We want a robotic lawn mower for the web shop, about 8,000 a year. The customer is a family with up to 1,200 m² of lawn inside a signal wire. Working 12 hours a day, with about two hours on the dock after each run, it should have cut 95% of that lawn every three days. It's an 18 V machine drawing about 50 W on average, and it should mow for an hour per charge. It has to climb 35% and cut at any height from 35 to 50 mm at least. The dock already exists: the mower drives in nose first and meets two spring contacts 60 mm apart, 73 mm above the lawn, at 24 V.

Safety follows EN 50636-2-107, so the knives must stand still within two seconds of a stop or a lift. It lives outdoors: IP24. People will slap the stop (200 N) and be rough with the height setting (2 N·m if it turns). Everything goes by courier and a return eats our profit. So keep the machine within 680 x 540 x 290 mm and 10 kg, and the battery under 100 Wh, because above that the parcel rules get nasty. It should survive a 0.6 m drop in its carton. Customers must be able to change the knives themselves, and a set should last a season.

We sell at around €900, so parts and labour have to stay under €280. Our maker is a plastics moulder. His moulds can have straight side slides, but no unscrewing or collapsing cores, and final assembly is two people with screwdrivers.

**Design reasoning**

**How wide, how fast, how much battery**

I start with the lawn. An hour of mowing and two on the dock give 4 h of cutting in a 12 h day, or 12 h in three days. At 0.42 m/s a 299 mm cut sweeps 0.42 × 0.299 × 3600 = 452 m²/h. With 15% lost in turns that makes 3.8 passes over 1,200 m², and random driving then misses e^-3.8, about 2%. A 220 mm disc would save power but misses 6%, so it loses.

An hour at 50 W needs 50 Wh. Ten 18650 cells, five in series and two in parallel, hold 18 V × 3 Ah = 54 Wh. A second set would pass the 100 Wh limit. At 1.8 A, 3 Ah take 1.7 h, and the tail of the charge comes on top, so the two hours are tight.

For the slope I take the full 10 kg and a rolling resistance of 0.15: 98 N × (0.33 + 0.15 × 0.94) = 46 N. Two driven wheels of 105 mm radius need 2.4 N·m each. A 36 mm planetary gear motor rated at 3 N·m, 4 at its peak, covers that.

**Where the cutter goes**

Two driven rear wheels steer by their difference in speed, and two casters carry the nose. Four driven wheels would climb better, but add two motors and scrub the turf in every turn, and the price doesn't allow them.

The gear motors lie end to end on the axle and leave 36 mm between them. A cutter under the axle would need its motor on top of them. That puts the motor cup's top at about 217 mm in the highest setting, and the lid, knob and roof take another 80: 297 mm, over the limit. So the blade axis stands 175 mm ahead of the axle. The 157 mm radius shield clears the circle that a swivelling caster wheel sweeps by about 8 mm.

The battery stands upright behind the motors, near the driven axle. On the tub's floor its 69 mm would reach past the lid's plane at 146, so the floor drops there into a bay whose underside is 50 mm above the lawn.

**Knives that last, and must still stop**

Small pivoting blades need less power and stop sooner, but they wear out in weeks. I choose four rigid knives of hardened 420 steel, each with two ground edges. One shape, mounted either way up, gives two cutting levels about 11 mm apart, which chops the clippings again. Each is held by two M5 screws from below, so a customer needs one hex key.

Rigid knives make a heavier rotor, about 0.0014 kg m² by estimate. The disc's arms therefore narrow from 26 to 18 mm. The 90 W brushless motor brakes with shorted windings: 27 A at 0.04 N·m/A is 1.1 N·m, so the time constant is 0.0014 × 356 / 1.1 = 0.45 s. After 1.7 s about 2% of the speed is left.

The disc is 2 mm mild steel, so that a strike bends a cheap piece. Beside a knife's root the arm is 22 mm wide and folds at about 0.7 kN on the tip (2 × 22²/4 mm³ × 260 MPa over 90 mm).

The shield's skirt reaches 8 mm below the lower knives. At the front, grass comes in through 23 slots, 8 mm wide at the edge.

The motor sits in a plastic cup inside the sealed chassis, which would keep its heat in. The cup's floor is therefore a die-cast aluminium plate: the motor's face lies on it, and the knives stir air under it.

**Setting the height**

Raising the chassis on its wheels would need linked movement at four corners. Instead the whole cutting unit slides on two 8 mm rods, and a Tr 12 x 3 screw lifts it from 30 to 60 mm in ten turns. The nut runs between a washer and a collar on the screw itself, so forcing the knob at either end pulls on screw and cup, not on the lid. At 2 N·m the thread pulls about 1.5 kN, or 4.5 MPa of shear over its 18 mm in the cup. At the lower end this pull rests on a circlip in a groove 0.2 mm deep, where it means 300 MPa, more than soft 303 steel yields at. So the screw is of 431 stainless steel, hardened and tempered, which yields at 600 MPa or more but takes longer to turn. The knob's flats see about 11 MPa on average. An unscrewing core is ruled out, so the thread is tapped after moulding. A rubber bellows closes the opening round the cup.

**A body that feels bumps and lifts**

A contact strip would feel only the nose. I float the whole body on four hollow rubber cones, each about 4 N/mm sideways. At 10 kg and 0.42 m/s a bump brings 0.88 J; four cones over 12 mm take ½ × 16 × 12² = 1.15 J. Hall sensors in the tub watch magnets in the body. Posts through the cones let the body rise 9.4 mm before the chassis follows, and that signals a lift.

The stop bar pivots under the hatch, ahead of its own front edge, so a press anywhere on it turns it the same way. It opens two sealed switches; either one cuts the wheels' supply and brakes the blade without the controller. A slap ends on six buffers. If one of the rear four took all 200 N on 1.3 × 8 mm, that would be 19 MPa, or 26 with the lever of a slap on the rear lip. On the front two the cross beam alone would bear on 1.2 × 2.6 mm each: 64 MPa, enough to dent them. A short cross rib over each makes that 1.3 × 8 mm and 19 MPa, as at the rear. The front two also lie 0.3 mm lower, so that the rear ones land first; otherwise a slap on the rear lip, 88 mm from the pivot against their 26, could put 65 MPa on one.

**Wheels that don't lean on the gearbox**

Each wheel has a stub axle in two 25 x 37 x 7 bearings, 15 mm apart. If one wheel catches the whole machine at 3 g, 300 N act 24 mm outside the outer bearing, which then carries 300 × 39/15 = 780 N. A side force of 100 N at the tread, with the 33 N that the wheel normally carries, loads it about the same: (100 × 105 + 33 × 39)/15 = 790 N. The gearbox shaft only turns the axle, so a standard gear motor will do.

**Materials and moulds**

At 8,000 a year the housings are injection moulded. The price decides the tub, lid and cup: PP-GF30, with PA6-GF30 kept for the motor mounts, bearing caps and caster forks. Shell, hatch and rear bumper are ASA for the sun; the front bumper is PP, since it takes the knocks. The large mouldings have walls of 2.5 to 3 mm with about 1° of draft, and 3° where steel shuts on steel. Straight slides form the drive sockets. The axle and caster bearings need seats truer than I'd ask of a mould, so those are bored. Disc and knives are stamped; stub axles, hub and height screw are turned.

One 4.2 x 16 screw serves 43 places, which suits two people with screwdrivers; nuts and circlips don't.

**Wires, assembly, service**

The lid carries no wire. The body's leads hang in slack loops and plug into three sealed M8 sockets in the tub's walls, reached from below. The blade motor's leads have slack for the 30 mm of travel.

The tub comes first, then its rear sockets, drive units, casters, rods and cutting unit. Boards, sensors and battery follow, then seal, lid, knob and wheels. The finished body drops onto the cones and is held by four posts from below. Shield, hub and knife disc go on last.

The knives come off from below. For a wheel the body must come off first, as its skirt covers the nut; for the battery, the knob and 16 lid screws as well. That is workshop work in return for one large seal, but it sends each worn pack back by courier. The buyer has yet to accept that; if he doesn't, the bay needs a sealed door of its own.

**Check against the brief**

- Lawn, 95% in three days: about 98% on paper, if two hours charge the pack; to be tested. If they don't, the charger needs more than 1.8 A, and the dock must be able to give it.
- One hour: 54 Wh at 50 W gives 1.08 h. Thick grass will shorten it; to be tested. So will age, at four charges a day: with 8% of the capacity lost the hour is missed. Cells above 1.5 Ah have to be weighed against charging time.
- 35% slope: torque met, 2.4 of 3 N·m. With two thirds of the weight on the driven wheels the tyres need a grip of about 0.75, a little less as weight shifts back. Wet grass is the weak spot; to be tested. If the tyres slip, their 6 mm lugs must grow.
- Cutting height: met, 30 to 60 mm.
- Knives still in 2 s: missed on paper, with about 1% of the speed left by estimate; to be tested with the rest of EN 50636-2-107, after the change below.
- IP24: to be tested.
- Stop, 200 N: the buffers hold on paper, at 19 to 26 MPa where ASA yields at about 40; the bending of bar and tray is to be tested. The springs alone ask for about 5 N at the rear lip but 20 N at the front edge.
- Height setting, 2 N·m: thread and knob hold on paper (4.5 MPa where PP-GF30 shears above 30; 22 MPa at the flats' edges, against ASA's 40), and so does the circlip's groove, with 300 MPa where the steel yields at 600. That groove is the weak spot; to be tested.
- Size: met, about 607 x 482 x 256 mm over the contact screws.
- Mass: met at an estimated 8.5 kg.
- Battery under 100 Wh: met, 54 Wh.
- Dock: met, contacts 60 mm apart and 73 mm up, with a charger fed from 24 V.
- Signal wire: the tub has a receiver board, but its coils aren't in the model yet; they have to be laid out and tested.
- 0.6 m drop: to be tested. The pack is held between foam pads squeezed from 3 to 2 mm, and the body rests on rubber.
- Knives: changed with one hex key, met; a season's life to be tested.
- Moulds: met, straight slides only.
- Assembly with screwdrivers: missed as drawn. Wheel and port nuts need spanners, circlips pliers, bearings a press. Either these joints change or the maker agrees to the tools; he has yet to answer.
- €280: not costed. Two driven wheels, PP-GF30 for the big chassis parts, standard gear motors and the common screw serve it.

**What I change next**

The model that follows doesn't have this yet, and it holds up the release: the blade motor must brake harder, as 2 s still leave about 1% of the speed, or 40 rpm. How far its winding resistance must fall at the same 0.04 N·m/A has to be worked out; that may mean a larger motor and more than 27 A through its plug.

design.py (build123d, millimetres) builds the pieces and their assembly, and ends with product, the parts list, where each made piece names the folder of its shop programs. Its other words: bodies: what moves as one, the first standing still; joins: how the copies of a body hold; joints: a tree, each at 0 in the pose drawn; stops: copies that meet at the end of a range; couples: gears, screws, belts and cables; followers: pushed along until they touch; rolls: how it runs on the floor; springs: their two ends; cables: drawn only; order: each copy with the way it comes from, and how far; show: about six seconds of the product at work; along: threaded on before the wire is fixed; yearly: how many are made in a year; spec: the ratings, loads, sizes and flows of such a product; drives: what moves each axis. Part 1 of 4:

FILE: design.py
import math
from functools import cache

from build123d import *

# Robotic lawn mower. x points to its right, y forward, z up; the origin lies on the lawn under the rear axle.

SIDES = (1, -1)


def mirrored(places):
    """Each place, and its mirror image on the left."""
    return [(s * x, *rest) for x, *rest in places for s in (SIDES if x else (1,))]


def ring_of(radius, count, start=0.0):
    return [(radius * math.cos(a), radius * math.sin(a)) for a in (math.radians(start + k * 360 / count) for k in range(count))]


WALL, SHELL_WALL = 2.6, 3  # of the large mouldings
DRAFT, SHUT_OFF = 1, 3  # degrees; the second where the mould's halves slide shut on each other
CORNER_R, ROOT_R, SEAT_R = WALL / 2, 0.8, 0.4  # inside corners of mouldings: between walls, at the roots of ribs and bosses, and where another piece seats
RING_CORD, RING_SEAT = 1.5, 1.15  # a small O-ring, and the depth of its seat

# ---- Shell. Each row: y, crown height, then x and z of the valley, the ridge and the shoulder.
DOME = [
    (-130, 144, 127, 131, 151, 139, 214, 115),
    (-120, 152, 125, 142, 152, 169, 214, 143),
    (-110, 159, 123, 152, 153, 192, 213, 168),
    (-98, 168, 122, 163, 153, 207, 211, 187),
    (-82, 179, 120, 177, 154, 222, 209, 207),
    (-62, 194, 118, 193, 154, 235, 208, 222),
    (-40, 210, 116, 209, 154, 247, 208, 233),
    (-20, 225, 114, 223, 154, 254, 209, 238),
    (0, 236, 113, 233, 153, 256, 210, 239),
    (30, 240, 113, 235, 152, 255, 211, 237),
    (70, 238, 113, 231, 150, 249, 212, 229),
    (130, 231, 112, 225, 144, 236, 210, 218),
    (190, 221, 110, 216, 137, 220, 204, 206),
    (250, 208, 108, 202, 130, 201, 195, 191),
    (310, 193, 106, 186, 126, 183, 186, 173),
    (360, 177, 104, 170, 124, 166, 178, 157),
    (400, 161, 102, 153, 122, 149, 173, 139),
    (445, 138, 100, 128, 120, 124, 167, 113),
]
CREASE_BLEND, SHOULDER_BLEND = 2, 5
FLANK_LEAN = 1 / 7  # the side wall leans in by so much for each millimetre of height
HUMP_CROWN = 2
NOSE = [(0, -200, 0), (260, -200, 0), (260, 320, 0), (150, 406, 220), (0, 441, 420)]  # corners of the right half: x, y, radius
BEAD_OUT, BEAD_H, BEAD_FROM_X, BEAD_TO_Y = 2.4, 4, 121, 300
ARCH_R, ARCH_Z, SHELL_HALF_W = 102, 120, 223.7
SCOOP = [(0, 287, 900), (100, 278, 10), (97, 322, 22), (0, 340, 400)]  # shallow recess across the nose
SCOOP_DEPTH = 1
OPENING = [(0, -86.5, 700), (109.5, -78.5, 7), (103.5, -9, 200), (102.5, 54, 300), (98, 176.5, 8), (0, 184, 800)]  # for keypad, stop bar and hatch
HANDLE = [(0, -139, 600), (88, -129, 16), (88, -87, 14), (0, -93, 900)]
HANDLE_FOOT_Z, HANDLE_SEAM_Y, HANDLE_BLEND = 115, -104, 1.2
HANDLE_RIBS_X, HANDLE_RIB_T, HANDLE_RIB_Z, HANDLE_RIB_GAP = (-60, -30, 0, 30, 60), 1.1, 122, 0.3  # in the rear bumper, behind the well's wall
REAR_BOSSES = mirrored([(143, -104, 0), (185, -107, 0)])  # for the bumpers' screws: x, y, height of the bumper's tower under it
FRONT_BOSSES = mirrored([(199, 135, 38), (170, 300, 0), (60, 382, 0)])
BOSS_D, PILOT, CLEAR = 8.5, 3.35, 4.5  # for the 4.2 thread-forming screws
SMALL_BOSS_D, SMALL_PILOT = 6.5, 2.3  # for the 2.9 ones

# ---- Bumpers. The deck under the shell falls toward the nose.
DECK_Z, DECK_TILT = 160, 2.5
DECK = Plane((0, 0, DECK_Z), (1, 0, 0), (0, math.sin(math.radians(DECK_TILT)), math.cos(math.radians(DECK_TILT))))
BUMPER_WALL = 3
# Each row: x and y of the skirt's upper edge, and the width and drop of the bevel above it.
SKIRT = [
    (0, -151, 6, 5), (100, -145, 6, 5), (180, -132, 6, 5), (223, -119, 7, 5), (235, -99, 12, 8), (237, -60, 14, 9), (239, 50, 14, 9),
    (232, 175, 12, 9), (216, 290, 13, 9), (200, 365, 13, 8), (176, 400, 10, 7), (110, 437, 8, 7), (0, 453, 8, 7),
]
SKIRT_DRAFT, SKIRT_BLEND = 2, 3.2
SEAM_Y, SEAM_GAP = -98.5, 0.2  # at the foot of the skirt; from there the seam leans forward by SHUT_OFF
REAR_SKIRT_Z, FRONT_SKIRT_Z = 107, 45
SKIRT_FOOT = [(-250, REAR_SKIRT_Z), (-93, REAR_SKIRT_Z), (40, 61), (300, FRONT_SKIRT_Z), (600, FRONT_SKIRT_Z)]  # the lower edge: y, z
DECK_OPENING = [(0, -90, 0), (148, -90, 4), (156, -102, 4), (212, -102, 4), (220, -92, 4), (220, 108, 6), (189, 120, 6), (189, 150, 6), (187, 276, 15),
                (160, 290, 10), (158, 364, 14), (140, 382, 10), (108, 382, 10), (80, 372, 10), (0, 372, 0)]

# ---- Keypad. Its face slopes toward the rear; x across, y up the slope, z out of the face.
PANEL_SLOPE = 36
PANEL = Plane((0, -41, 210), (1, 0, 0), (0, -math.sin(math.radians(PANEL_SLOPE)), math.cos(math.radians(PANEL_SLOPE))))
PANEL_EDGE = [(0, -55, 700), (108.5, -45, 7), (102.5, 36, 5), (0, 36, 0)]
FRAME_W, FRAME_H = 4.5, 0.8  # the black rim round the foil
PANEL_DEPTH, PANEL_WALL, FOIL_T = 16, 2.3, 0.3
PANEL_GASKET_T, PANEL_SEAT_Z = 3, -PANEL_DEPTH - 2  # the bosses seat on the tray with the foam squeezed to 2
KEYS = mirrored([(68, 17.5), (68, -4), (68, -30), (22.5, -33)])
KEY_W, KEY_H, KEY_R, KEY_RISE, KEY_HOLE = 27, 14, 3.5, 0.9, 11
WINDOW_W, WINDOW_H, WINDOW_R, WINDOW_Y = 79.5, 27.5, 1.5, 1
PANE_W, PANE_H, PANE_T = 85, 33, 1.2
PANEL_GATE_TAB = (10, 1.5)  # it keeps the gate's scar off the gasket: width, and how far it stands out
PANEL_SCREWS = mirrored([(94, 25), (97, -35), (33, -43)])  # the last pair draws the free lower edge of the tray up against the gasket
DISPLAY_BOARD = (-88, 88, -42, 32)
DISPLAY_BOARD_Z, DISPLAY_SCREWS = -8.4, mirrored([(82, 7), (82, -18)])
LCD_HOLES = mirrored([(46.5, WINDOW_Y + 27.5), (46.5, WINDOW_Y - 27.5)])  # 2004 module, 93 x 55
LCD_W, LCD_H, LCD_BEZEL, LCD_SPACER = 98, 60, (96.8, 39.5, 7.6), 5  # the spacers leave room for bezels up to 10 high
PANEL_PLUG_AT, PANEL_LEAD_Z, LEAD_D, LEAD_HOLE = (69, 2), -11.3, 4, 6

# ---- Stop bar and hatch
STOP_EDGE = [(0, -13.5, 1200), (101.5, -8, 4), (101.5, 52.5, 2), (0, 52.5, 0)]
STOP_TOP_Z, STOP_CROWN_R, STOP_FALL, STOP_WALL, STOP_SKIRT = 242, 1100, 2.3, 2.2, 7
STOP_PAD, STOP_RIB_X = (91, 0, 31), 44  # half width, from y, to y
STOP_PIVOT, STOP_ANGLE = (74, 223), 2.6  # y, z: under the hatch, so that a press on any part of the bar trips it
STOP_ARM_X, STOP_ARM_W, STOP_HEEL_Y, STOP_PIN_L = 97.2, 3.2, 94, 8
STOP_BEAM_Y, STOP_BEAM_Z, STOP_BEAM_GAP, STOP_BUFFERS = 48, 222, 0.3, mirrored([(20, 10), (78, 10)])  # the gap is left under the beam when the rear buffers have landed
STOP_SPRINGS, STOP_SEAT_Z = mirrored([(45, 12)]), 234
SWITCH_Y, SWITCH_Z, SWITCH_X, PLUNGER_Y, SWITCH_GAP = 32, 221, 102, 29, 0.25
SWITCH_T, SWITCH_PITCH, SWITCH_FREE, SWITCH_TRAVEL = 5.3, 13, 7.2, 2.1  # it opens after 0.8; the bar presses it by 1.8
HATCH_EDGE = [(0, 53.5, 0), (101.5, 53.5, 1.5), (97, 175, 7), (0, 182.5, 800)]
HATCH_PIVOT, HATCH_ANGLE, HATCH_LUG_X, HATCH_KEEL = (161, 214), 95, 93.8, 8  # its side beams reach so far under the pivot
PUSH_RIDGES_Y, PUSH_RIDGE = (64, 75.5), (34, 1.2, 0.4)  # where the hatch is pressed: length, width, height
LATCH_AT, LATCH_Z = (0, 68), 224
HINGE_ROD_D, HINGE_ROD_L, HINGE_KNURL, LUG_R, LUG_W = 4, 202, 4, 4, 3.5
TRAY_HIGH_Z, TRAY_LOW_Z, TRAY_STEP_Y, TRAY_END_Y = 207, 190, 55, 189  # the tray under all three
TRAY_EARS, TRAY_EAR_T = mirrored([(114, 12, TRAY_HIGH_Z), (110, 148, TRAY_LOW_Z)]), 4
TRAY_WING, LEAD_GRIP_Y, LEAD_Z, STOP_LEAD_D = (130, 19, 101), -33, 158, 3.6  # a wing on each side carries two magnets: x, from y, to y; the leads run back under the tray

# ---- Label, charging contacts and rain sensor
LABEL_W, LABEL_H, LABEL_T = 86, 41, 0.2
LABEL = Plane((0, -149.2, 133), (1, 0, 0), (0, -math.cos(math.radians(SKIRT_DRAFT)), math.sin(math.radians(SKIRT_DRAFT))))
CORNER_SCREWS, CORNER_SEAT_Z, CORNER_BOSS_Z = mirrored([(224, -105)]), 100, 118  # their heads show under the skirt
DOCK_Y, DOCK_W, DOCK_TOP_Z = 455, 124, 104  # flat pad on the nose
DOCK = Plane((0, DOCK_Y, FRONT_SKIRT_Z), (-1, 0, 0), (0, math.cos(math.radians(DRAFT)), math.sin(math.radians(DRAFT))))
CONTACT_W, CONTACT_H, CONTACT_T, CONTACT_PITCH, CONTACTS = 40, 18, 1, 26, mirrored([(30, 28)])
CONTACT_SLEEVE = (3.2, 5, BUMPER_WALL)  # through the bumper, so that plate, sleeve, washer and lug are clamped metal on metal
RAIN_PINS, RAIN_Z, RAIN_GRIP = mirrored([(7, 439)]), 138.5, 3.5  # one trough holds the drop that joins them

# ---- Drive wheels. Along the axle, sizes count outward from the gearbox's face.
WHEEL_R, TYRE_R, TYRE_W, TRACK = 105, 99, 42, 370
LUGS, LUG_TIP = 20, 7
RIM_R, FACE_R, POCKETS, POCKET_DEPTH = 93.5, 87.5, 5, 3
GEARBOX_X, SOCKET_X = 133, 146
SPIGOT_D, SOCKET_D, SOCKET_OUT_D, FLANGE_T, CAP_T = 42.6, 43, 51, 3.5, 3
GLAND_R, GLAND_L, GLAND_LEAD_IN = 22.8, 2.8, (2, 20)  # the socket's seat for the flange's O-ring, and the length and angle of the cone before it (ISO 3601-2)
FLANGE_SCREWS = [(a * 26, b * 20) for a in SIDES for b in SIDES]
GEARBOX_SCREW_R = 14
AXLE_BEARING, AXLE_BEARING_Z, AXLE_BEARING_SEAT = (25, 37, 7), (9.5, 24.5), 37.02  # 6805; the outer rings slide into one bore
GEARBOX_SEAT, GEARBOX_SEAT_Z, AXLE_END_PLAY = 22.02, (0.5, 3), 0.2  # the gearbox's pilot sits in a hole that is bored with it
AXLE_SEAL, AXLE_SEAL_Z = (28, 40, 7), 33
AXLE_START, AXLE_SEAT, AXLE_DRIVE_END, AXLE_END = 6.5, 42, 53, 69
AXLE_DRIVE_D, AXLE_FLATS, AXLE_THREAD, AXLE_GROOVE = 16, 13, 10, (23.9, 1.3)
AXLE_BORE_D, AXLE_BORE_FLAT, AXLE_BORE_DEPTH, AXLE_RELIEF_D, AXLE_BORE_LEAD = 8.1, 3.04, 14, 3, 9.6  # takes the gear motor's shaft
HUB_L, NUT_WELL_R = AXLE_DRIVE_END - AXLE_SEAT, 21  # the nut draws its washer down on the axle's shoulder
RIM_MID = TRACK / 2 - GEARBOX_X - AXLE_SEAT  # from the wheel's seat to the middle of its tread

# ---- Chassis
TUB = [(0, -58, 0), (106, -58, 8), (135, -38, 8), (135, 100, 25), (105, 145, 25), (105, 326, 22), (0, 326, 0)]
TUB_FLOOR_Z, TUB_RIM_Z, TUB_DRAFT = 79, 146, 1
MOUNT_ROOT_R = 0.6  # the rear mounts' cups leave no room for more beside the rim
RIM_OUT, RIM_DEPTH, GROOVE, CORD_D = 7, 5.5, (-0.3, 4.7, 3), 4  # the groove: from, to, depth
LID_SCREWS = mirrored([(55, -69), (146, -41), (146, 48), (146, 96), (116, 160), (116, 212), (116, 290), (45, 337)])
LID_BOSS_L, LID_SPIGOT = 18, 10
LID_DOME, LID_DOME_Z = (-70, 70, 87, 224), 172
BATTERY_BAY, BATTERY_BAY_Z, BATTERY_Y = (-100, 100, -52, -28), 50, -40
CELL_PITCH, PACK_H, PAD_T, PAD_GAP, PADS_X = 19.6, 69, 3, 2, (-80, 80)
# The shell floats on four rubber cones. Its posts slide in slots of the tub, and rise until their washers meet it.
MOUNTS, FLOAT, FLOAT_SIDE = mirrored([(133, -80), (156, 244)]), (-12, 6), 5.5  # back and forward; sideways at the front posts
GUIDE_PLAY, PITCH_PLAY = 0.1, 1.5  # sideways at the right and at the left rear post
MOUNT_FOOT_Z, MOUNT_TOP_Z, MOUNT_D, MOUNT_CUFF, MOUNT_SQUEEZE = 132, 162, 44, (3.3, 6), 0.2  # the cuff's thickness and height; its groove squeezes it on each side
POST_D, POST_WALL, POST_L, POST_SOCKET, POST_WASHER = 10, 2, 50, 8, (5.3, 30, 1.5)
POST_INSERT, INSERT_FLANGE = (6.4, 9.5), (8, 1)  # its hole and length
POST_Z = MOUNT_TOP_Z + POST_SOCKET - POST_L
POST_LIFT = MOUNT_FOOT_Z - WALL - POST_Z
TAIL_LIFT = round(math.degrees(POST_LIFT / (MOUNTS[-1][1] - MOUNTS[0][1] + POST_WASHER[1] / 2)), 2)  # by the handle, about the front mounts
MAGNET_D, MAGNET_H, MAGNET_Z, BAR_MAGNET_L = 10, 5, 152, 30
BUMP_SENSORS, TAIL_SENSORS, NOSE_SENSORS = mirrored([(121, 80)]), mirrored([(121, 36)]), mirrored([(91, 264)])
BUMP_MAGNETS = [(x, y + 10) for x, y in BUMP_SENSORS]  # off their sensors, so that the field rises one way and falls the other
TAIL_MAGNETS, NOSE_MAGNETS = ([(x, y - sum(FLOAT) / 2) for x, y in sensors] for sensors in (TAIL_SENSORS, NOSE_SENSORS))  # bars: a bump leaves their field as it is, a lift halves it
HALL_SENSORS = BUMP_SENSORS + TAIL_SENSORS + NOSE_SENSORS
BOARD_T, BOARD_Z = 1.6, 91
MAIN_BOARD, MAIN_SCREWS = (-114, 114, 22, 92), mirrored([(109, 27), (109, 87), (38, 27), (38, 87)])
LOOP_BOARD, LOOP_SCREWS = (-92, 92, 286, 316), mirrored([(66, 311), (18, 291)])
HALL_BOARD, HALL_SCREWS, HALL_PLUG_AT, HALL_Z = (-16, 16, -6, 14), mirrored([(11.5, 0)]), (0, 8.5), 143  # they lie face down, close under the lid
# Sealed M8 sockets in the tub's walls, for the leads that come from the shell: a place just outside the wall, and the way in which the angled plug's lead leaves.
PORTS = {"stop": ((126, -56, 97), (-1, 0, 0)), "nose": ((0, 336, 126), (0, 0, -1)), "panel": ((-126, -56, 97), (1, 0, 0))}
PORT_THREAD, PORT_HOLE, BREATHER_AT, BREATHER_HOLE = 10, 10.2, (-40, 10), 8
CABLE_RIBS_Y, LINK_X, LINK_Y, LINK_Z = (150, 195), -88, 228, 122
# Connectors: kind, x and y of the middle of their row of pins. The blade's lies on its side, and opens forward at the board's edge.
MAIN_PLUGS = {"battery": ("XT60", 0, 30), "thermistor": ("XH2", 0, 39), "right wheel": ("XH6", 14, 46), "left wheel": ("XH6", -14, 46), "blade": ("MR30", 94, 79), "blade hall": ("XH6", 102, 60),
              "panel": ("XH6", -94, 28), "stop": ("XH4", 94, 28), "right bump": ("XH3", 72, 50), "left bump": ("XH3", -72, 50), "right tail": ("XH3", 72, 41), "left tail": ("XH3", -72, 41),
              "link": ("XH8", LINK_X, 84)}
LOOP_PLUGS = {"link": ("XH8", 0, 308), "charge": ("XH2", 30, 300), "rain": ("XH2", -30, 300), "right lift": ("XH3", 52, 300), "left lift": ("XH3", -52, 300)}
POWER_PINS = {"XT60": (2, 7.2, 4.5), "MR30": (3, 3.5, 1.9)}  # count, pitch, hole

# ---- Casters
CASTERS, TRAIL, CASTER_R, CASTER_W = mirrored([(127, 352)]), 18, 35, 24
CASTER_BEARING, CASTER_BEARING_Z, CASTER_BEARING_SEAT = (8, 22, 7), (86, 127), 21.94  # 608; the seats are bored
FORK_TOP_Z, FORK_T, FORK_IN, STEM_D, STEM_TOP_Z = 78, 4, 13, 8, 137
STEM_SEAT, CASTER_AXLE_D = 7.94, 7.95  # the fork is reamed for its stem
BUSH, BUSH_SEAT = (8, 12, 8), 12.04  # the seat at its mouth: it grips as it narrows

# ---- Cutting unit. Its heights count from the lower knives.
BLADE_Y, CUT_Z, CUT_RANGE = 175, 45, (30, 60)
KNIFE_T, KNIFE_W, KNIFE_ROOT, KNIFE_TIP, KNIFE_HOLES = 1.5, 18, 60, 149.5, (70, 90)
KNIFE_CRANK, KNIFE_BEND_AT, KNIFE_BEND, KNIFE_BEND_R = 5, 103, 35, 2.5
KNIFE_BEVEL, KNIFE_LAND, KNIFE_EDGE_FROM = 25, 0.2, 116
HUB_BORE, HUB_CHAMFER, KEYWAY_W, KEYWAY_TO = 8, 0.4, 2, 5.1  # keyway to DIN 6885
DISC_R, DISC_T, DISC_Z, DISC_BORE, DISC_SCREWS, DISC_BLEND, CLINCH_HOLE = 100, 2, 6.5, 16.1, ring_of(16, 3, 60), 25, 6.4
ARM_ROOT_W = 26  # the disc's arms narrow from this to the knives' width: a light rotor stops sooner
HUB_FLANGE, HUB_BOSS, HUB_PILOT = (44, 6), (20, 10), (16, 1.8)  # diameter, length
SHIELD_R, SHIELD_Z, SHIELD_T, SHIELD_EDGE_Z, SHIELD_MOUTH_R = 157, 15, 2.5, -8, 42  # the skirt reaches below the knives all round
COMB_SLOTS, COMB_PITCH, COMB_W, COMB_TOP = 23, 6, 8, 11.5  # at the front the grass comes in through slots that no finger passes; the pitch is in degrees
PLATE_R, PLATE_FLAT, PLATE_T, PLATE_FLANGE_Z, HAT_R, PLATE_BOSS_D = 53, 52.2, 3, 21, 37.4, 8
MOTOR_Z, MOTOR_SCREWS, CUP_SCREWS, SHIELD_SCREWS = 31, ring_of(22, 4, 45), ring_of(33, 4), ring_of(48.5, 6)
CUP_R, CUP_TOP, CUP_DRAFT, CUP_SLEEVE, BLADE_SEAL = 42, 95, 0.7, (4.3, 6, 3), (12, 22, 7)
MOTOR_D, MOTOR_L, MOTOR_LEAD_Z = 57, 55, 78
WELL_R, WELL_Z, WELL_LEAD_IN, WELL_SCREWS = 59, 100, 0.8, ring_of(66.5, 5, 90)
BELLOWS_T, BELLOWS_SEAT, BELLOWS_CUFF, BELLOWS_WEBS = 1.8, 1.5, 5, 7  # both ends are squeezed from 1.8 to 1.5
POINTER_AT, POINTER_D, POINTER_L, POINTER_GRIP, POINTER_SEAL, SCALE_STEP = (22, 128), 6, 80, 12, (6, 16, 7), 5  # its tip shows the cutting height on a scale under the hatch
POINTER_TIP, POINTER_SEAT = CUP_TOP - POINTER_GRIP + POINTER_L, 5.95
RODS, ROD_D, ROD_L, ROD_Z, GUIDE_D, GUIDE_L = mirrored([(24, 107)]), 8, 80, 83, 8.15, 36
SCREW_AT, SCREW_D, SCREW_LEAD, NUT_L = (0, 104), 12, 3, 18  # Tr 12 x 3
SCREW_FOOT_D, SCREW_COLLAR_D, SCREW_JOURNAL_D, SCREW_NECK_D, SCREW_GROOVE = 8, 16, 10, 8.4, (7.7, 2)
# The nut runs between a washer under the thread and the collar, so that the knob's torque at either end stays within the screw.
SCREW_Z = {"foot": ROD_Z, "thread": CUT_RANGE[0] + CUP_TOP - NUT_L, "neck": 150, "collar": CUT_RANGE[1] + CUP_TOP, "journal": 162, "groove": 166, "flat": 194, "top": 208}
SCREW_WASHER, CIRCLIP_GROOVE = (8.4, 16, 1.6), (7.6, 0.9)  # ISO 7089 M8; DIN 471 for a shaft of 8
KNOB_D, KNOB_SKIRT, KNOB_FLUTES, KNOB_FLATS, KNOB_HUB_L = 40, 20, 8, 7.5, 13


# ---------------------------------------------------------------- drawing aids
def slope(degrees):
    return math.tan(math.radians(degrees))


def both(half):
    """The corners of a symmetric outline, anticlockwise, from those of its right half."""
    return [*half, *((-x, *rest) for x, *rest in reversed(half) if x)]


def oblong(x0, x1, y0, y1, r=0):
    return [(x0, y0, r), (x1, y0, r), (x1, y1, r), (x0, y1, r)]


def outline(corners, grow=0.0, z=0.0):
    """A closed wire through anticlockwise corners (x, y, radius), moved outward by grow."""
    bends = []
    for k, (x, y, r) in enumerate(corners):
        here = Vector(x, y, z)
        a = (here - Vector(*corners[k - 1][:2], z)).normalized()
        b = (Vector(*corners[(k + 1) % len(corners)][:2], z) - here).normalized()
        turn = math.atan2(a.cross(b).Z, a.dot(b))
        out = Vector(a.Y + b.Y, -a.X - b.X).normalized()
        tip = here + out * (grow / math.cos(turn / 2))
        if abs(turn) > 1e-6 and r:
            radius = max(r + grow * math.copysign(1, turn), 0.3)
            back = radius * math.tan(abs(turn) / 2)
            bends.append((tip - a * back, tip - out * math.copysign(radius / math.cos(turn / 2) - radius, turn), tip + b * back))
        elif abs(turn) > 1e-6:
            bends.append((tip,))
    edges = []
    for bend, after in zip(bends, bends[1:] + bends[:1]):
        edges += [Edge.make_three_point_arc(*bend)] if len(bend) == 3 else []
        edges.append(Edge.make_line(bend[-1], after[0]))
    return Wire(edges)


def prism(corners, z0, z1, grow=0.0, draft=0.0):
    """An outline drawn at z0 and raised or sunk to z1; it narrows on the way by the draft."""
    if not draft:
        return Solid.extrude(Face(outline(corners, grow, z0)), (0, 0, z1 - z0))
    return Solid.make_loft([outline(corners, grow, z0), outline(corners, grow - abs(z1 - z0) * slope(draft), z1)], ruled=True)


def block(x0, x1, y0, y1, z0, z1):
    return Solid.make_box(abs(x1 - x0), abs(y1 - y0), abs(z1 - z0), Plane((min(x0, x1), min(y0, y1), min(z0, z1))))


def peg(d, z0, z1, at=(0, 0), draft=0.0):
    """A round boss or hole, d across at z0; it narrows toward z1 by the draft."""
    base, long = Plane((*at, z0), (1, 0, 0), (0, 0, math.copysign(1, z1 - z0))), abs(z1 - z0)
    return Solid.make_cone(d / 2, d / 2 - long * slope(draft), long, base) if draft else Solid.make_cylinder(d / 2, long, base)


def cored(d, z0, z1, at=(0, 0)):
    """A cored hole, d across at its mouth z0."""
    return peg(d, z0, z1, at, 0.5)


def rib(a, b, z0, z1, thick=1.6, draft=0.5):
    """A rib from a to b, thick at its tip z1 and thicker at its root z0."""
    way = (Vector(*b) - Vector(*a)).normalized()
    side = Vector(way.Y, -way.X) * (thick / 2)
    corners = [(p.X, p.Y, 0) for p in (Vector(*a) + side, Vector(*b) + side, Vector(*b) - side, Vector(*a) - side)]
    return prism(corners, z1, z0, draft=-draft)


def profile(plane, points):
    """A face through these points of the plane; a third number is the radius of that corner."""
    if any(len(point) > 2 for point in points):
        return plane * Face(outline([(*point, 0)[:3] for point in points]))
    return Face(Wire.make_polygon([plane.from_local_coords(point) for point in points]))


def across(points, x0, x1):
    """A side view (y, z) drawn out from x0 to x1."""
    return Solid.extrude(profile(Plane.YZ.offset(x0), points), (x1 - x0, 0, 0))


def turned(points):
    """A half section (radius, z) turned about z."""
    return Solid.revolve(profile(Plane.XZ, points), 360, Axis.Z)


def edges_at(part, z):
    """The edges that lie level at the height z."""
    return [edge for edge in part.edges() if all(abs((edge @ t).Z - z) < 0.001 for t in (0, 0.3, 1))]


def rounded_at(solid, z, radius):
    """The solid with its edges at the height z rounded."""
    return solid.fillet(radius, edges_at(solid, z))


def inside_corners(part):
    """The edges in which two faces meet in a sharp inside corner."""
    first, corners = {}, []
    for face in part.faces():
        for edge in face.edges().filter_by(lambda edge: edge.length > 0.1):
            normal = face.normal_at(edge @ 0.5)
            if edge in first and normal.cross(edge % 0.5).dot(first[edge]) > 0.25:
                corners.append(edge)
            first[edge] = normal
    return corners


def swung(pivot, degrees):
    """A turn about the axis along x through pivot (y, z)."""
    return Pos(0, *pivot) * Rot(degrees, 0, 0) * Pos(0, -pivot[0], -pivot[1])


def deck_z(y):
    return DECK_Z - y * slope(DECK_TILT)


def under_deck(lift=0.0):
    return DECK.location * block(-400, 400, -400, 700, -300, lift)


def dome_row(y):
    """The row of DOME at y, on curves that pass through the given rows, and the rate at which it changes."""
    rates = [[(v - u) / (b[0] - a[0]) for u, v in zip(a, b)] for a, b in zip(DOME, DOME[1:])]
    steps = [b[0] - a[0] for a, b in zip(DOME, DOME[1:])]
    slopes = [rates[0], *([(p * j + q * i) / (i + j) for p, q in zip(a, b)] for a, b, i, j in zip(rates, rates[1:], steps, steps[1:])), rates[-1]]
    k = max(i for i in range(len(steps)) if i == 0 or DOME[i][0] <= y)
    t, h = (y - DOME[k][0]) / steps[k], steps[k]
    ends = list(zip(DOME[k], DOME[k + 1], slopes[k], slopes[k + 1]))
    row = [(1 + 2 * t) * (1 - t) ** 2 * a + t * (1 - t) ** 2 * h * p + t * t * (3 - 2 * t) * b + t * t * (t - 1) * h * q for a, b, p, q in ends]
    return row, [6 * t * (1 - t) * (b - a) / h + (1 - t) * (1 - 3 * t) * p + t * (3 * t - 2) * q for a, b, p, q in ends]


def dome_section(y, depth):
    """The shell's section at y, depth under its outer face: crown, facets, humps and flanks with their blends."""
    (_, crown, vx, vz, rx, rz, sx, sz), rate = dome_row(y)
    sink = [depth * math.hypot(1, rate[i]) for i in (1, 3, 5, 7)]
    facet = max(rz - vz, 0) / (rx - vx) * 0.4 * depth
    valley, ridge = Vector(vx + facet, y, vz - sink[1]), Vector(rx + facet, y, rz - sink[2])
    shoulder = Vector(sx - depth * 1.1, y, sz - sink[3] + 0.2 * depth)
    foot = Vector(shoulder.X + (shoulder.Z - 60) * FLANK_LEAN, y, 60)
    top, hump = Vector(0, y, 2 * (crown - sink[0]) - valley.Z), (ridge + shoulder) / 2 + Vector(0, 0, 2 * HUMP_CROWN)
    near = lambda p, q, d: p + (q - p).normalized() * d
    spans = [(near(valley, top, CREASE_BLEND), valley, near(valley, ridge, CREASE_BLEND))]
    spans += [(spans[-1][-1], near(ridge, valley, CREASE_BLEND))]
    spans += [(spans[-1][-1], ridge, near(ridge, hump, CREASE_BLEND))]
    spans += [(spans[-1][-1], hump, near(shoulder, hump, SHOULDER_BLEND - depth / 2))]
    spans += [(spans[-1][-1], shoulder, near(shoulder, foot, SHOULDER_BLEND - depth / 2))]
    spans += [(spans[-1][-1], foot)]
    flip = lambda p: Vector(-p.X, p.Y, p.Z)
    spans = [(flip(spans[0][0]), top, spans[0][0]), *spans, (foot, flip(foot)), *(tuple(map(flip, s[::-1])) for s in spans[::-1])]
    return Wire([Edge.make_bezier(*s) if len(s) == 3 else Edge.make_line(*s) for s in spans])


@cache
def dome(depth=0.0):
    stations = [-130, -122, -113, -102, -89, -74, -57, -38, -18, 4, 28, 55, 85, 120, 160, 200, 240, 280, 320, 360, 400, 445]
    return Solid.make_loft([dome_section(y, depth) for y in stations])


def skirt_profile(before, row, after, depth):
    """The bumper's section at one row of SKIRT, depth under its face: foot, blend, bevel, blend, deck."""
    x, y, wide, drop = row
    here = Vector(x, y)
    way = ((here - Vector(*before[:2])).normalized() + (Vector(*after[:2]) - here).normalized()).normalized()
    out = Vector(way.Y, -way.X)
    edge = here - out * depth + Vector(0, 0, deck_z(y) - drop - depth * 0.55)
    foot = edge + out * ((edge.Z - 30) * slope(SKIRT_DRAFT)) + Vector(0, 0, 30 - edge.Z)
    top, flat = (p + Vector(0, 0, deck_z(p.Y) - depth) for p in (here - out * (wide + depth * 0.3), here - out * (wide + depth * 0.3 + SKIRT_BLEND)))
    near = lambda p, q: p + (q - p).normalized() * (SKIRT_BLEND - depth * 0.4)
    return [foot, near(edge, foot), edge, near(edge, top), near(top, edge), top, flat]


@cache
def surround(depth=0.0):
    """Both bumpers as one solid, depth under their outer face. The outline runs smoothly past the rows, from the middle of one side to that of the next."""
    rows = both(SKIRT)
    ribs = [skirt_profile(rows[k - 1], row, rows[(k + 1) % len(rows)], depth) for k, row in enumerate(rows)]
    spans = [[((a + b) / 2, b, (b + c) / 2) for a, b, c in zip(ribs[k - 1], here, ribs[(k + 1) % len(ribs)])] for k, here in enumerate(ribs)]
    faces = [Face.make_bezier_surface(span[i:j]) for span in spans for i, j in ((0, 2), (1, 4), (3, 5), (4, 7))]
    lids = [Face(Wire([Edge.make_bezier(*span[i]) for span in spans])) for i in (0, -1)]
    return Solid(Shell(faces + lids)).fix()


def cross_pin(d, y, z, x0, x1):
    return Solid.make_cylinder(d / 2, abs(x1 - x0), Plane((min(x0, x1), y, z), z_dir=(1, 0, 0)))


def lead_in(d, z, way, at=(0, 0), long=1.5):
    """A chamfer of 25 degrees at the mouth z of a hole that runs up (1) or down (-1) from there."""
    return peg(d + 2 * long * slope(25), z, z + way * long, at, 25)


def disc_magnet_boss(at, top):
    """It hangs from the height top; the magnet's pocket opens downward, so that no water stands in it."""
    return peg(MAGNET_D + 3.5, MAGNET_Z, top, at, -0.5) - [peg(MAGNET_D + 0.1, MAGNET_Z, MAGNET_Z + MAGNET_H, at), peg(MAGNET_D - 0.6, MAGNET_Z, top, at, 0.5)]


def bar_magnet_boss(at, top):
    (x, y), w, long = at, MAGNET_D / 2, BAR_MAGNET_L / 2
    pocket, outside, hollow = (oblong(x - w, x + w, y - long, y + long, r) for r in (0, 0.5, 2))
    return prism(outside, MAGNET_Z, top, 1.75, -0.5) - [prism(pocket, MAGNET_Z, MAGNET_Z + MAGNET_H, 0.05), prism(hollow, MAGNET_Z, top, -0.3, 0.5)]


# ---------------------------------------------------------------- shell and bumpers
def wheel_arches():
    return [cross_pin(2 * ARCH_R, 0, ARCH_Z, s * 200, s * 330) for s in SIDES]


def handle_well(grow=0.0, foot=HANDLE_FOOT_Z):
    return prism(both(HANDLE), 186, foot, grow + 0.4, DRAFT)


def handle_rebate():
    """Where the rear bumper's deck passes over the handle's well."""
    return DECK.location * prism(oblong(-94, 94, -200, HANDLE_SEAM_Y), -BUMPER_WALL - 0.2, 20, draft=-SHUT_OFF)


def handle_rim(part, over_deck):
    """The edges in which the handle's well meets the top of a piece."""
    wall, near = Shell(handle_well().faces()), (edge for edge in part.edges() if abs(edge.center().X) < 90 and edge.center().Y < -85)
    return [edge for edge in near for mid in [edge @ 0.5] if mid.Z > deck_z(mid.Y) + over_deck and abs((edge % 0.5).Z) < 0.9 and wall.distance_to(mid) < 0.01]


def shell_bosses():
    """All that hangs from the shell's roof: the bosses, their cored holes and their gussets."""
    feet = [(x, y, deck_z(y) + (tower or -1)) for x, y, tower in REAR_BOSSES + FRONT_BOSSES] + TRAY_EARS
    bosses, holes = [peg(BOSS_D, z, 260, (x, y), -0.5) for x, y, z in feet], [cored(PILOT, z, 270, (x, y)) for x, y, z in feet]
    bosses += [bar_magnet_boss(at, 215) for at in NOSE_MAGNETS]
    foot, (hole, long), seat = MOUNT_TOP_Z + 3, POST_INSERT, MOUNT_TOP_Z + POST_SOCKET + INSERT_FLANGE[1]
    gusset = across([(6, foot), (6 + 70 * slope(30), foot + 70), (6, foot + 70)], -3, 3) & rib((0, 0), (0, 50), foot + 71, foot - 1, 1.1)
    for at in MOUNTS:
        bosses.append(peg(POST_D + 3.8, MOUNT_TOP_Z, 220, at, -0.5))
        holes.append(lead_in(POST_D + 0.1, MOUNT_TOP_Z, 1, at, 1) + [peg(POST_D + 0.1, MOUNT_TOP_Z, seat, at), peg(hole, seat, seat + long, at), peg(hole, seat + long, 230, at, 0.5)])
    return bosses, holes, [Pos(*at) * Rot(0, 0, a) * gusset for at in MOUNTS for a in (0, 180, math.copysign(90, -at[0]))]


@cache
def make_shell():
    bosses, holes, gussets = shell_bosses()
    with BuildPart() as bead:
        add(dome(-BEAD_OUT) & under_deck(BEAD_H))
        add([block(-BEAD_FROM_X, BEAD_FROM_X, -200, 500, 0, 300), block(-300, 300, BEAD_TO_Y, 500, 0, 300), under_deck()], mode=Mode.SUBTRACT)
        add([block(s * SHELL_HALF_W, s * 300, -200, 500, 0, 300) for s in SIDES], mode=Mode.SUBTRACT)  # a flat for the gate
    with BuildPart() as room:
        add(dome(SHELL_WALL) & prism(both(NOSE), 0, 300, -SHELL_WALL))
        add(bosses, mode=Mode.SUBTRACT)
        fillet(room.edges(Select.NEW), ROOT_R)
        add([*gussets, handle_well(WALL)], mode=Mode.SUBTRACT)
        add([hole & dome(SHELL_WALL) for hole in holes])
    with BuildPart() as well:  # the handle's well, whose rear half passes under the bumper's deck
        add(handle_well(WALL) & under_deck())
        add(handle_rebate(), mode=Mode.SUBTRACT)
    under_foot = under_deck() - [peg(2 * POST_D, MOUNT_TOP_Z - 1, 220, at) for at in MOUNTS]  # the posts' bosses reach under the deck, to stand on the cones
    with BuildPart() as shell:
        add((dome() & prism(both(NOSE), 0, 300)) - under_foot)
        add(prism(both(SCOOP), 160, 260) - Pos(0, 0, -SCOOP_DEPTH) * dome(), mode=Mode.SUBTRACT)
        add(bead.part)
        add(room.part, mode=Mode.SUBTRACT)
        add(well.part)
        add([*wheel_arches(), handle_well(foot=HANDLE_FOOT_Z - 5), prism(both(OPENING), 161, 270)], mode=Mode.SUBTRACT)
        fillet(handle_rim(shell.part, 0.1), HANDLE_BLEND)
    return shell.part


def under_skirt(lift=0.0):
    return across([*((y, z + lift) for y, z in SKIRT_FOOT), (600, -50), (-250, -50)], -400, 400)


def pad_z(y, tower):
    """The level seat of a screw head under the sloping deck."""
    return deck_z(y) + tower - BUMPER_WALL - 0.6


def behind_seam(shift):
    """All that lies behind the seam between the bumpers, moved forward by shift."""
    return across([(-200, 0), *((SEAM_Y + shift + (z - REAR_SKIRT_Z) * slope(SHUT_OFF), z) for z in (0, 200)), (-200, 200)], -300, 300)


def bumper_band(bosses):
    with BuildPart() as band:
        add(surround())
        add([surround(BUMPER_WALL), under_skirt()], mode=Mode.SUBTRACT)
        add([peg(13, deck_z(y) + tower, deck_z(y) - 1.5, (x, y), -DRAFT) if tower else peg(9, pad_z(y, 0), deck_z(y) - 1.5, (x, y)) for x, y, tower in bosses])
        add([peg(9, pad_z(y, tower), 140, (x, y), -DRAFT) for x, y, tower in bosses if tower], mode=Mode.SUBTRACT)
        add([prism(both(DECK_OPENING), 120, 180), *(peg(CLEAR, 120, 200, (x, y)) for x, y, _ in bosses)], mode=Mode.SUBTRACT)
    return band.part


def handle_ribs():
    """They back the well's rear wall, so that the hand carries the mower by wall and bumper together."""
    top = deck_z(HANDLE[0][1])
    well = prism(both(HANDLE), top, HANDLE_RIB_Z - 1, WALL + HANDLE_RIB_GAP, -0.5)
    return [(rib((x, HANDLE[1][1]), (x, SKIRT[0][1]), top, HANDLE_RIB_Z, HANDLE_RIB_T) - well) & surround(BUMPER_WALL / 2) for x in HANDLE_RIBS_X]


@cache
def make_rear_bumper():
    with BuildPart() as bumper:
        add(bumper_band(REAR_BOSSES))
        add(handle_ribs())
        add([(peg(7.5, CORNER_BOSS_Z, 170, (x, y), -0.5) + rib((x, y), (x * 1.04, y - 6), 170, CORNER_BOSS_Z + 2)) & surround(BUMPER_WALL / 2) for x, y in CORNER_SCREWS])
        add([cored(PILOT, CORNER_BOSS_Z, deck_z(SEAM_Y) - BUMPER_WALL - 3, at) for at in CORNER_SCREWS], mode=Mode.SUBTRACT)
        add([handle_well(), block(-91.5, 91.5, HANDLE_SEAM_Y - 0.4, -80, 130, 180)], mode=Mode.SUBTRACT)
        fillet(handle_rim(bumper.part, -0.1), HANDLE_BLEND)
        add(behind_seam(-SEAM_GAP / 2), mode=Mode.INTERSECT)
        add(LABEL.location * block(-70, 70, -40, 40, 0, 10), mode=Mode.SUBTRACT)  # flat for the label
    return bumper.part


def dock_pad(depth=0.0):
    """The flat pad on the nose, depth under its outer face."""
    return prism(oblong(-DOCK_W / 2, DOCK_W / 2, 425, DOCK_Y, 5), FRONT_SKIRT_Z - 10, DOCK_TOP_Z - depth, 10 * slope(DRAFT) - depth, DRAFT)


def contact_holes():
    return [(x + s * CONTACT_PITCH / 2, y) for x, y in CONTACTS for s in SIDES]


def rain_trough(r, z0, z1, draft):
    x, y = RAIN_PINS[0]
    return prism(oblong(-x - r, x + r, y - r, y + r, r - 0.2), z0, z1, draft=draft)


def contact_bores(long=6):
    return [Solid.make_cylinder(CONTACT_SLEEVE[1] / 2 + 0.1, long, Plane(DOCK.from_local_coords((*at, -BUMPER_WALL - 0.2)), z_dir=(0, 1, 0))) for at in contact_holes()]


@cache
def make_front_bumper():
    with BuildPart() as bumper:
        add(bumper_band(FRONT_BOSSES))
        ends = [prism(oblong(x - 10, x + 10, -110, -80), REAR_SKIRT_Z - 1, 170, draft=-DRAFT) for x, in mirrored([(231.5,)])]
        add([end & behind_seam(SEAM_GAP / 2 + 2) & surround(BUMPER_WALL / 2) for end in ends])
        add([behind_seam(SEAM_GAP / 2), block(-180, 180, -200, 0, 0, 200)], mode=Mode.SUBTRACT)
        add(dock_pad() - surround(BUMPER_WALL / 2) - under_skirt())
        add(dock_pad(BUMPER_WALL), mode=Mode.SUBTRACT)
        add(contact_bores(), mode=Mode.SUBTRACT)
        add(rain_trough(5.7, RAIN_Z - RAIN_GRIP, RAIN_Z + 0.5, -DRAFT))
        add([rain_trough(4, RAIN_Z, 150, -10), *(peg(3.2, 120, 150, at) for at in RAIN_PINS)], mode=Mode.SUBTRACT)
        for x, y in CORNER_SCREWS:  # tongues under the rear bumper's corners
            s = math.copysign(1, x)
            tongue = [(x - s * 6, y - 6, 4), (x + s * 6, y - 6, 4), (s * 234, SEAM_Y, 0), (s * 234, SEAM_Y + 2, 0), (x, SEAM_Y + 2, 0), (x - s * 6, y + 4, 4)]
            add(prism(tongue[::int(s)], REAR_SKIRT_Z - BUMPER_WALL, REAR_SKIRT_Z))
            add([peg(BOSS_D, REAR_SKIRT_Z - 1, z, (x, y), DRAFT) for z in (CORNER_SEAT_Z, CORNER_BOSS_Z)])
            add(peg(CLEAR, CORNER_SEAT_Z, CORNER_BOSS_Z, (x, y), -0.5), mode=Mode.SUBTRACT)
    return bumper.part


def make_label():
    with BuildPart() as label:
        with BuildSketch():
            RectangleRounded(LABEL_W, LABEL_H, 2)
        extrude(amount=LABEL_T)
    return label.part


# ---------------------------------------------------------------- hatch, stop bar, keypad
def hatch_beam(s):
    """Along each side of the hatch: it stiffens it and takes the hinge rod, and its front end meets the tray's stop.."""
    (y, z), x = HATCH_PIVOT, s * (HATCH_LUG_X + LUG_W / 2)
    keel = z - HATCH_KEEL
    side = [(STOP_HEEL_Y + 5, 224), (y - 20, keel + 2), (y - 5, keel), (y, keel), (y + 25, keel + 25 * slope(HATCH_ANGLE - 89)), (y + 25, 246), (STOP_HEEL_Y + 4, 246)]
    return across(side, -120, 120) & rib((x, 50), (x, 190), 247, keel - 1, LUG_W - 0.7)


@cache
def make_hatch():
    strike_z = LATCH_Z + 4
    with BuildPart() as room:  # the beams and the strike's boss stand in it
        add(dome(WALL) & block(-105, 105, 45, 190, 190, 250))
        add([*map(hatch_beam, SIDES), peg(11, strike_z, 246, LATCH_AT, -0.5)], mode=Mode.SUBTRACT)
        fillet(room.edges(Select.NEW), ROOT_R)
    with BuildPart() as hatch:
        add(prism(both(HATCH_EDGE), 200, 245) & dome())
        long, wide, high = PUSH_RIDGE
        add([prism(oblong(-long / 2, long / 2, y - wide / 2, y + wide / 2, wide / 3), 232, 245) & Pos(0, 0, high) * dome() for y in PUSH_RIDGES_Y])
        add(room.part, mode=Mode.SUBTRACT)
        add([cross_pin(HINGE_ROD_D + 0.25, *HATCH_PIVOT, -110, 110), peg(8, strike_z, 236.5, LATCH_AT, DRAFT)], mode=Mode.SUBTRACT)
    return hatch.part


def stop_crown(lift=0.0, fall=STOP_FALL):
    """All that lies under the stop bar's crowned top, lifted by so much at y = 0."""
    with BuildPart() as crown:
        with BuildSketch(Plane.XZ):
            with BuildLine():
                drop = STOP_CROWN_R - math.sqrt(STOP_CROWN_R**2 - 150**2)
                ThreePointArc((-150, -drop), (0, 0), (150, -drop))
                Polyline((150, -drop), (150, -90), (-150, -90), (-150, -drop))
            make_face()
        extrude(amount=120, both=True)
    return Pos(0, 0, STOP_TOP_Z + lift) * Rot(-fall, 0, 0) * crown.part


def stop_arm_slab(s):
    x = s * (STOP_ARM_X + STOP_ARM_W / 2)
    return rib((x, 30), (x, STOP_HEEL_Y + 5), 242, STOP_PIVOT[1] - LUG_R - 1, STOP_ARM_W - 0.1)


def stop_arm(s):
    """It reaches from the stop bar under the hatch to the pivot, and on to a heel that rests on the tray.."""
    (y, z), front = STOP_PIVOT, STOP_EDGE[-1][1] - 0.5
    side = [(36, 241), (36.3, 229.5), (43, 229), (46, z - LUG_R), (STOP_HEEL_Y - 0.1, z - LUG_R), (STOP_HEEL_Y, z), (y + LUG_R, z + LUG_R), (front + 2, z + LUG_R),
            (front, z + LUG_R + 3.5), (front, 241)]
    return across(side, -120, 120) & stop_arm_slab(s)


@cache
def make_stop_bar():
    half, rear, front = STOP_PAD
    pusher_z = SWITCH_Z + SWITCH_FREE + SWITCH_GAP
    with BuildPart() as under:
        add([*map(stop_arm, SIDES), rib((-STOP_ARM_X - 1, STOP_BEAM_Y), (STOP_ARM_X + 1, STOP_BEAM_Y), 246, STOP_BEAM_Z, 1.2)])  # a deep beam joins the arms
        add([prism(oblong(x - 2, x + 2, PLUNGER_Y - 2, PLUNGER_Y + 2), pusher_z, 243, draft=-0.5) for x, in mirrored([(SWITCH_X - SWITCH_T / 2 - 0.4,)])])
        add([shape for at in STOP_SPRINGS for shape in (peg(9, STOP_SEAT_Z, 246, at, -DRAFT), peg(5.8, STOP_SEAT_Z, STOP_SEAT_Z - 4, at, 3))])
        add([cored(3.4, STOP_SEAT_Z - 4, 240, at) for at in STOP_SPRINGS], mode=Mode.SUBTRACT)
        add([rib((x, y - 4), (x, STOP_BEAM_Y), 246, STOP_SEAT_Z, 1.3) for x, y in STOP_BUFFERS])  # cross ribs, whose rear ends land on the tray's buffers
        add([rib((x, STOP_BEAM_Y - 4), (x, STOP_BEAM_Y + 4), 246, STOP_BEAM_Z, 1.3) for x, _ in STOP_BUFFERS[2:]])  # short ones over the front buffers
        add(stop_crown(-STOP_WALL / 2), mode=Mode.INTERSECT)
    with BuildPart() as bar:
        add(prism(both(STOP_EDGE), 227, 251, draft=DRAFT) & stop_crown())
        fillet(bar.faces().sort_by(Axis.Z)[-1].edges(), 1.5)
        add([prism(both(STOP_EDGE), 221, 251, -STOP_WALL + 0.1, DRAFT) & stop_crown(-STOP_WALL), stop_crown(-STOP_SKIRT)], mode=Mode.SUBTRACT)
        pad = prism(oblong(-half, half, rear, front, 5), 235, 247, 2, 15)
        add((pad & stop_crown(1.8, 2 * STOP_FALL)) - stop_crown(-1))
        add([(prism(oblong(x - 1.5, x + 1.5, rear - 2, front + 1, 1), 237, 246, 1.1, 10) & stop_crown(2.5, 2 * STOP_FALL)) - stop_crown(-1) for x in (-STOP_RIB_X, STOP_RIB_X)])
        add(under.part)
        add(cross_pin(HINGE_ROD_D + 0.25, *STOP_PIVOT, -110, 110), mode=Mode.SUBTRACT)
    return bar.part


# The inner face of the keypad's upper wall where the lead passes it
LEAD_WALL = Plane((PANEL_PLUG_AT[0], PANEL_EDGE[-1][1] - PANEL_WALL - (PANEL_DEPTH + PANEL_LEAD_Z) * slope(DRAFT), PANEL_LEAD_Z), (1, 0, 0), (0, 1, 0))


def lead_hole(out=5):
    return LEAD_WALL.location * peg(LEAD_HOLE, -0.5, out)

@cache
def make_panel_housing():
    edge, inner, upper, (tab, out) = both(PANEL_EDGE), -FOIL_T - PANEL_WALL, PANEL_EDGE[-1][1], PANEL_GATE_TAB
    with BuildPart() as housing:
        add(prism(edge, -PANEL_DEPTH, FRAME_H, draft=DRAFT))
        fillet(housing.faces().sort_by(Axis.Z)[-1].edges(), 1)
        add(prism(oblong(-tab / 2, tab / 2, upper - 1, upper + out, 0.5), -PANEL_DEPTH, PANEL_WALL - PANEL_DEPTH, draft=DRAFT))
        add([prism(edge, -FOIL_T, 2, -FRAME_W + 0.2), rounded_at(prism(edge, -PANEL_DEPTH, inner, -PANEL_WALL, DRAFT), inner, PANEL_WALL / 2)], mode=Mode.SUBTRACT)
        add([peg(SMALL_BOSS_D, PANEL_SEAT_Z, inner, at, -0.5) for at in PANEL_SCREWS])
        add([peg(d, DISPLAY_BOARD_Z + BOARD_T, inner, at, -DRAFT) for d, places in ((SMALL_BOSS_D, DISPLAY_SCREWS), (5, LCD_HOLES)) for at in places])
        fillet([root for root in inside_corners(housing.part) if abs((root @ 0).Z - inner) < 0.01], ROOT_R)
        add([cored(SMALL_PILOT, PANEL_SEAT_Z, inner, at) for at in PANEL_SCREWS], mode=Mode.SUBTRACT)
        add([peg(1.75, DISPLAY_BOARD_Z + BOARD_T, -1.1, at, 0.6) for at in DISPLAY_SCREWS + LCD_HOLES], mode=Mode.SUBTRACT)
        with BuildSketch(Plane.XY.offset(-FOIL_T)):  # rebate for the pane
            with Locations((0, WINDOW_Y)):
                RectangleRounded(PANE_W + 0.4, PANE_H + 0.4, 2)
        extrude(amount=-PANE_T, mode=Mode.SUBTRACT)
        with BuildSketch():
            with Locations((0, WINDOW_Y)):
                RectangleRounded(WINDOW_W + 1, WINDOW_H + 1, WINDOW_R)
            with Locations(*KEYS):
                Circle(KEY_HOLE / 2)
        extrude(amount=inner, mode=Mode.SUBTRACT)
        add(lead_hole(), mode=Mode.SUBTRACT)
    return housing.part


def key_pillows(lift=0.0):
    """The embossed keys, as seen from the foil's face, or higher by lift."""
    return [prism(oblong(x - KEY_W / 2, x + KEY_W / 2, y - KEY_H / 2, y + KEY_H / 2, KEY_R), lift, lift + KEY_RISE, draft=45) for x, y in KEYS]


@cache
def make_keypad_foil():
    with BuildPart() as foil:
        add(prism(both(PANEL_EDGE), -FOIL_T, 0, -FRAME_W))
        add(key_pillows())
        add(key_pillows(-FOIL_T), mode=Mode.SUBTRACT)
        with BuildSketch():
            with Locations((0, WINDOW_Y)):
                RectangleRounded(WINDOW_W, WINDOW_H, WINDOW_R)
        extrude(amount=-FOIL_T, mode=Mode.SUBTRACT)
    return foil.part


def make_window_pane():
    with BuildPart() as pane:
        with BuildSketch():
            RectangleRounded(PANE_W, PANE_H, 2)
        extrude(amount=PANE_T)
    return pane.part


def make_panel_gasket():
    with BuildPart() as gasket:
        add(prism(both(PANEL_EDGE), 0, PANEL_GASKET_T))
        add(prism(both(PANEL_EDGE), 0, PANEL_GASKET_T, -3.5), mode=Mode.SUBTRACT)
    return gasket.part


def on_panel(x, y, z):
    return tuple(PANEL.from_local_coords((x, y, z)))


def tray_floor(depth):
    """The side view of the tray's floor, depth under its upper face: a slope behind the keypad and two levels."""
    low, (_, y, z) = on_panel(0, -90, PANEL_SEAT_Z - depth)[1:], on_panel(0, 37, PANEL_SEAT_Z)
    hollow, brow = CORNER_R + depth, CORNER_R + WALL - depth
    return [low, (y + depth * slope(PANEL_SLOPE / 2), z - depth), (y + 5 - depth, z - depth, depth / 2), (y + 5.6 - depth, TRAY_HIGH_Z - depth, hollow),
            (TRAY_STEP_Y - depth, TRAY_HIGH_Z - depth, brow), (TRAY_STEP_Y + 1 - depth, TRAY_LOW_Z - depth, hollow), (TRAY_END_Y + 80, TRAY_LOW_Z - depth)]


def under_tray(depth):
    line = tray_floor(depth)
    return across([*line, (line[-1][0], 60), (line[0][0], 60)], -200, 200)


HINGES, TRAY_SIDE_X, HATCH_SIDE_X = [STOP_PIVOT, HATCH_PIVOT], 105.2, 101.3
SWITCH_HOLES = [(SWITCH_Y + s * SWITCH_PITCH / 2, SWITCH_Z) for s in SIDES]


def tray_cross_holes(s, out=112):
    return [*(cross_pin(HINGE_ROD_D - 0.02, y, z, s * 95, s * out) for y, z in HINGES), *(cross_pin(3.4, y, z, s * 100, s * out) for y, z in SWITCH_HOLES)]


def panel_screw_holes():
    return [PANEL.location * peg(3.2, PANEL_SEAT_Z + 1, PANEL_SEAT_Z - WALL - 1, at) for at in PANEL_SCREWS]


def hatch_stop(s):
    """A rib with a gusset behind it; the hatch's beam, swung open, lies on its front face."""
    (y, z), x = HATCH_PIVOT, s * (HATCH_LUG_X + LUG_W / 2)
    face, top = y - HATCH_KEEL * math.cos(math.radians(HATCH_ANGLE - 90)), z - HATCH_KEEL - 0.5
    plate = prism(oblong(x + s - 4.5, x + s + 4.5, face - 2.2, face + 0.16), top, TRAY_LOW_Z - 1, draft=-DRAFT)
    return plate + (across([(face - 1, top), (face - 2, top), (face - 18, TRAY_LOW_Z - 1), (face - 1, TRAY_LOW_Z - 1)], -120, 120) & rib((x - 1.5 * s, face - 20), (x - 1.5 * s, face), TRAY_LOW_Z - 2, top + 1, 2))


def floating_slot(at, r, side):
    """The hole that a round part of the chassis needs in the floating shell."""
    (x, y), (back, forward) = at, FLOAT
    return oblong(x - r - side, x + r + side, y - r - forward, y + r - back, r + side - 0.1)


def height_scale():
    """A wall beside the pointer, which steps back at every 5 mm of cutting height."""
    x, y = POINTER_AT[0] + 8.5, POINTER_AT[1]
    ticks = [POINTER_TIP + cut for cut in range(CUT_RANGE[0], CUT_RANGE[1] + 1, SCALE_STEP)]
    tread = 0.4
    back = x + tread * len(ticks) + 1.2
    return [prism(oblong(x + k * tread, back, y - 10, y + 10), z, TRAY_LOW_Z - 1, draft=-0.5) for k, z in enumerate(ticks)]


def lead_grip(x, d):
    """A fork under the tray, into which a lead is pressed."""
    fork = rib((x - d / 2 - 1.6, LEAD_GRIP_Y), (x + d / 2 + 1.6, LEAD_GRIP_Y), 200, LEAD_Z - d, 2) & under_tray(WALL / 2)
    return fork, prism(oblong(x - d / 2, x + d / 2, LEAD_GRIP_Y - 3, LEAD_GRIP_Y + 3), LEAD_Z + d / 2, LEAD_Z - d - 1, draft=-0.5)
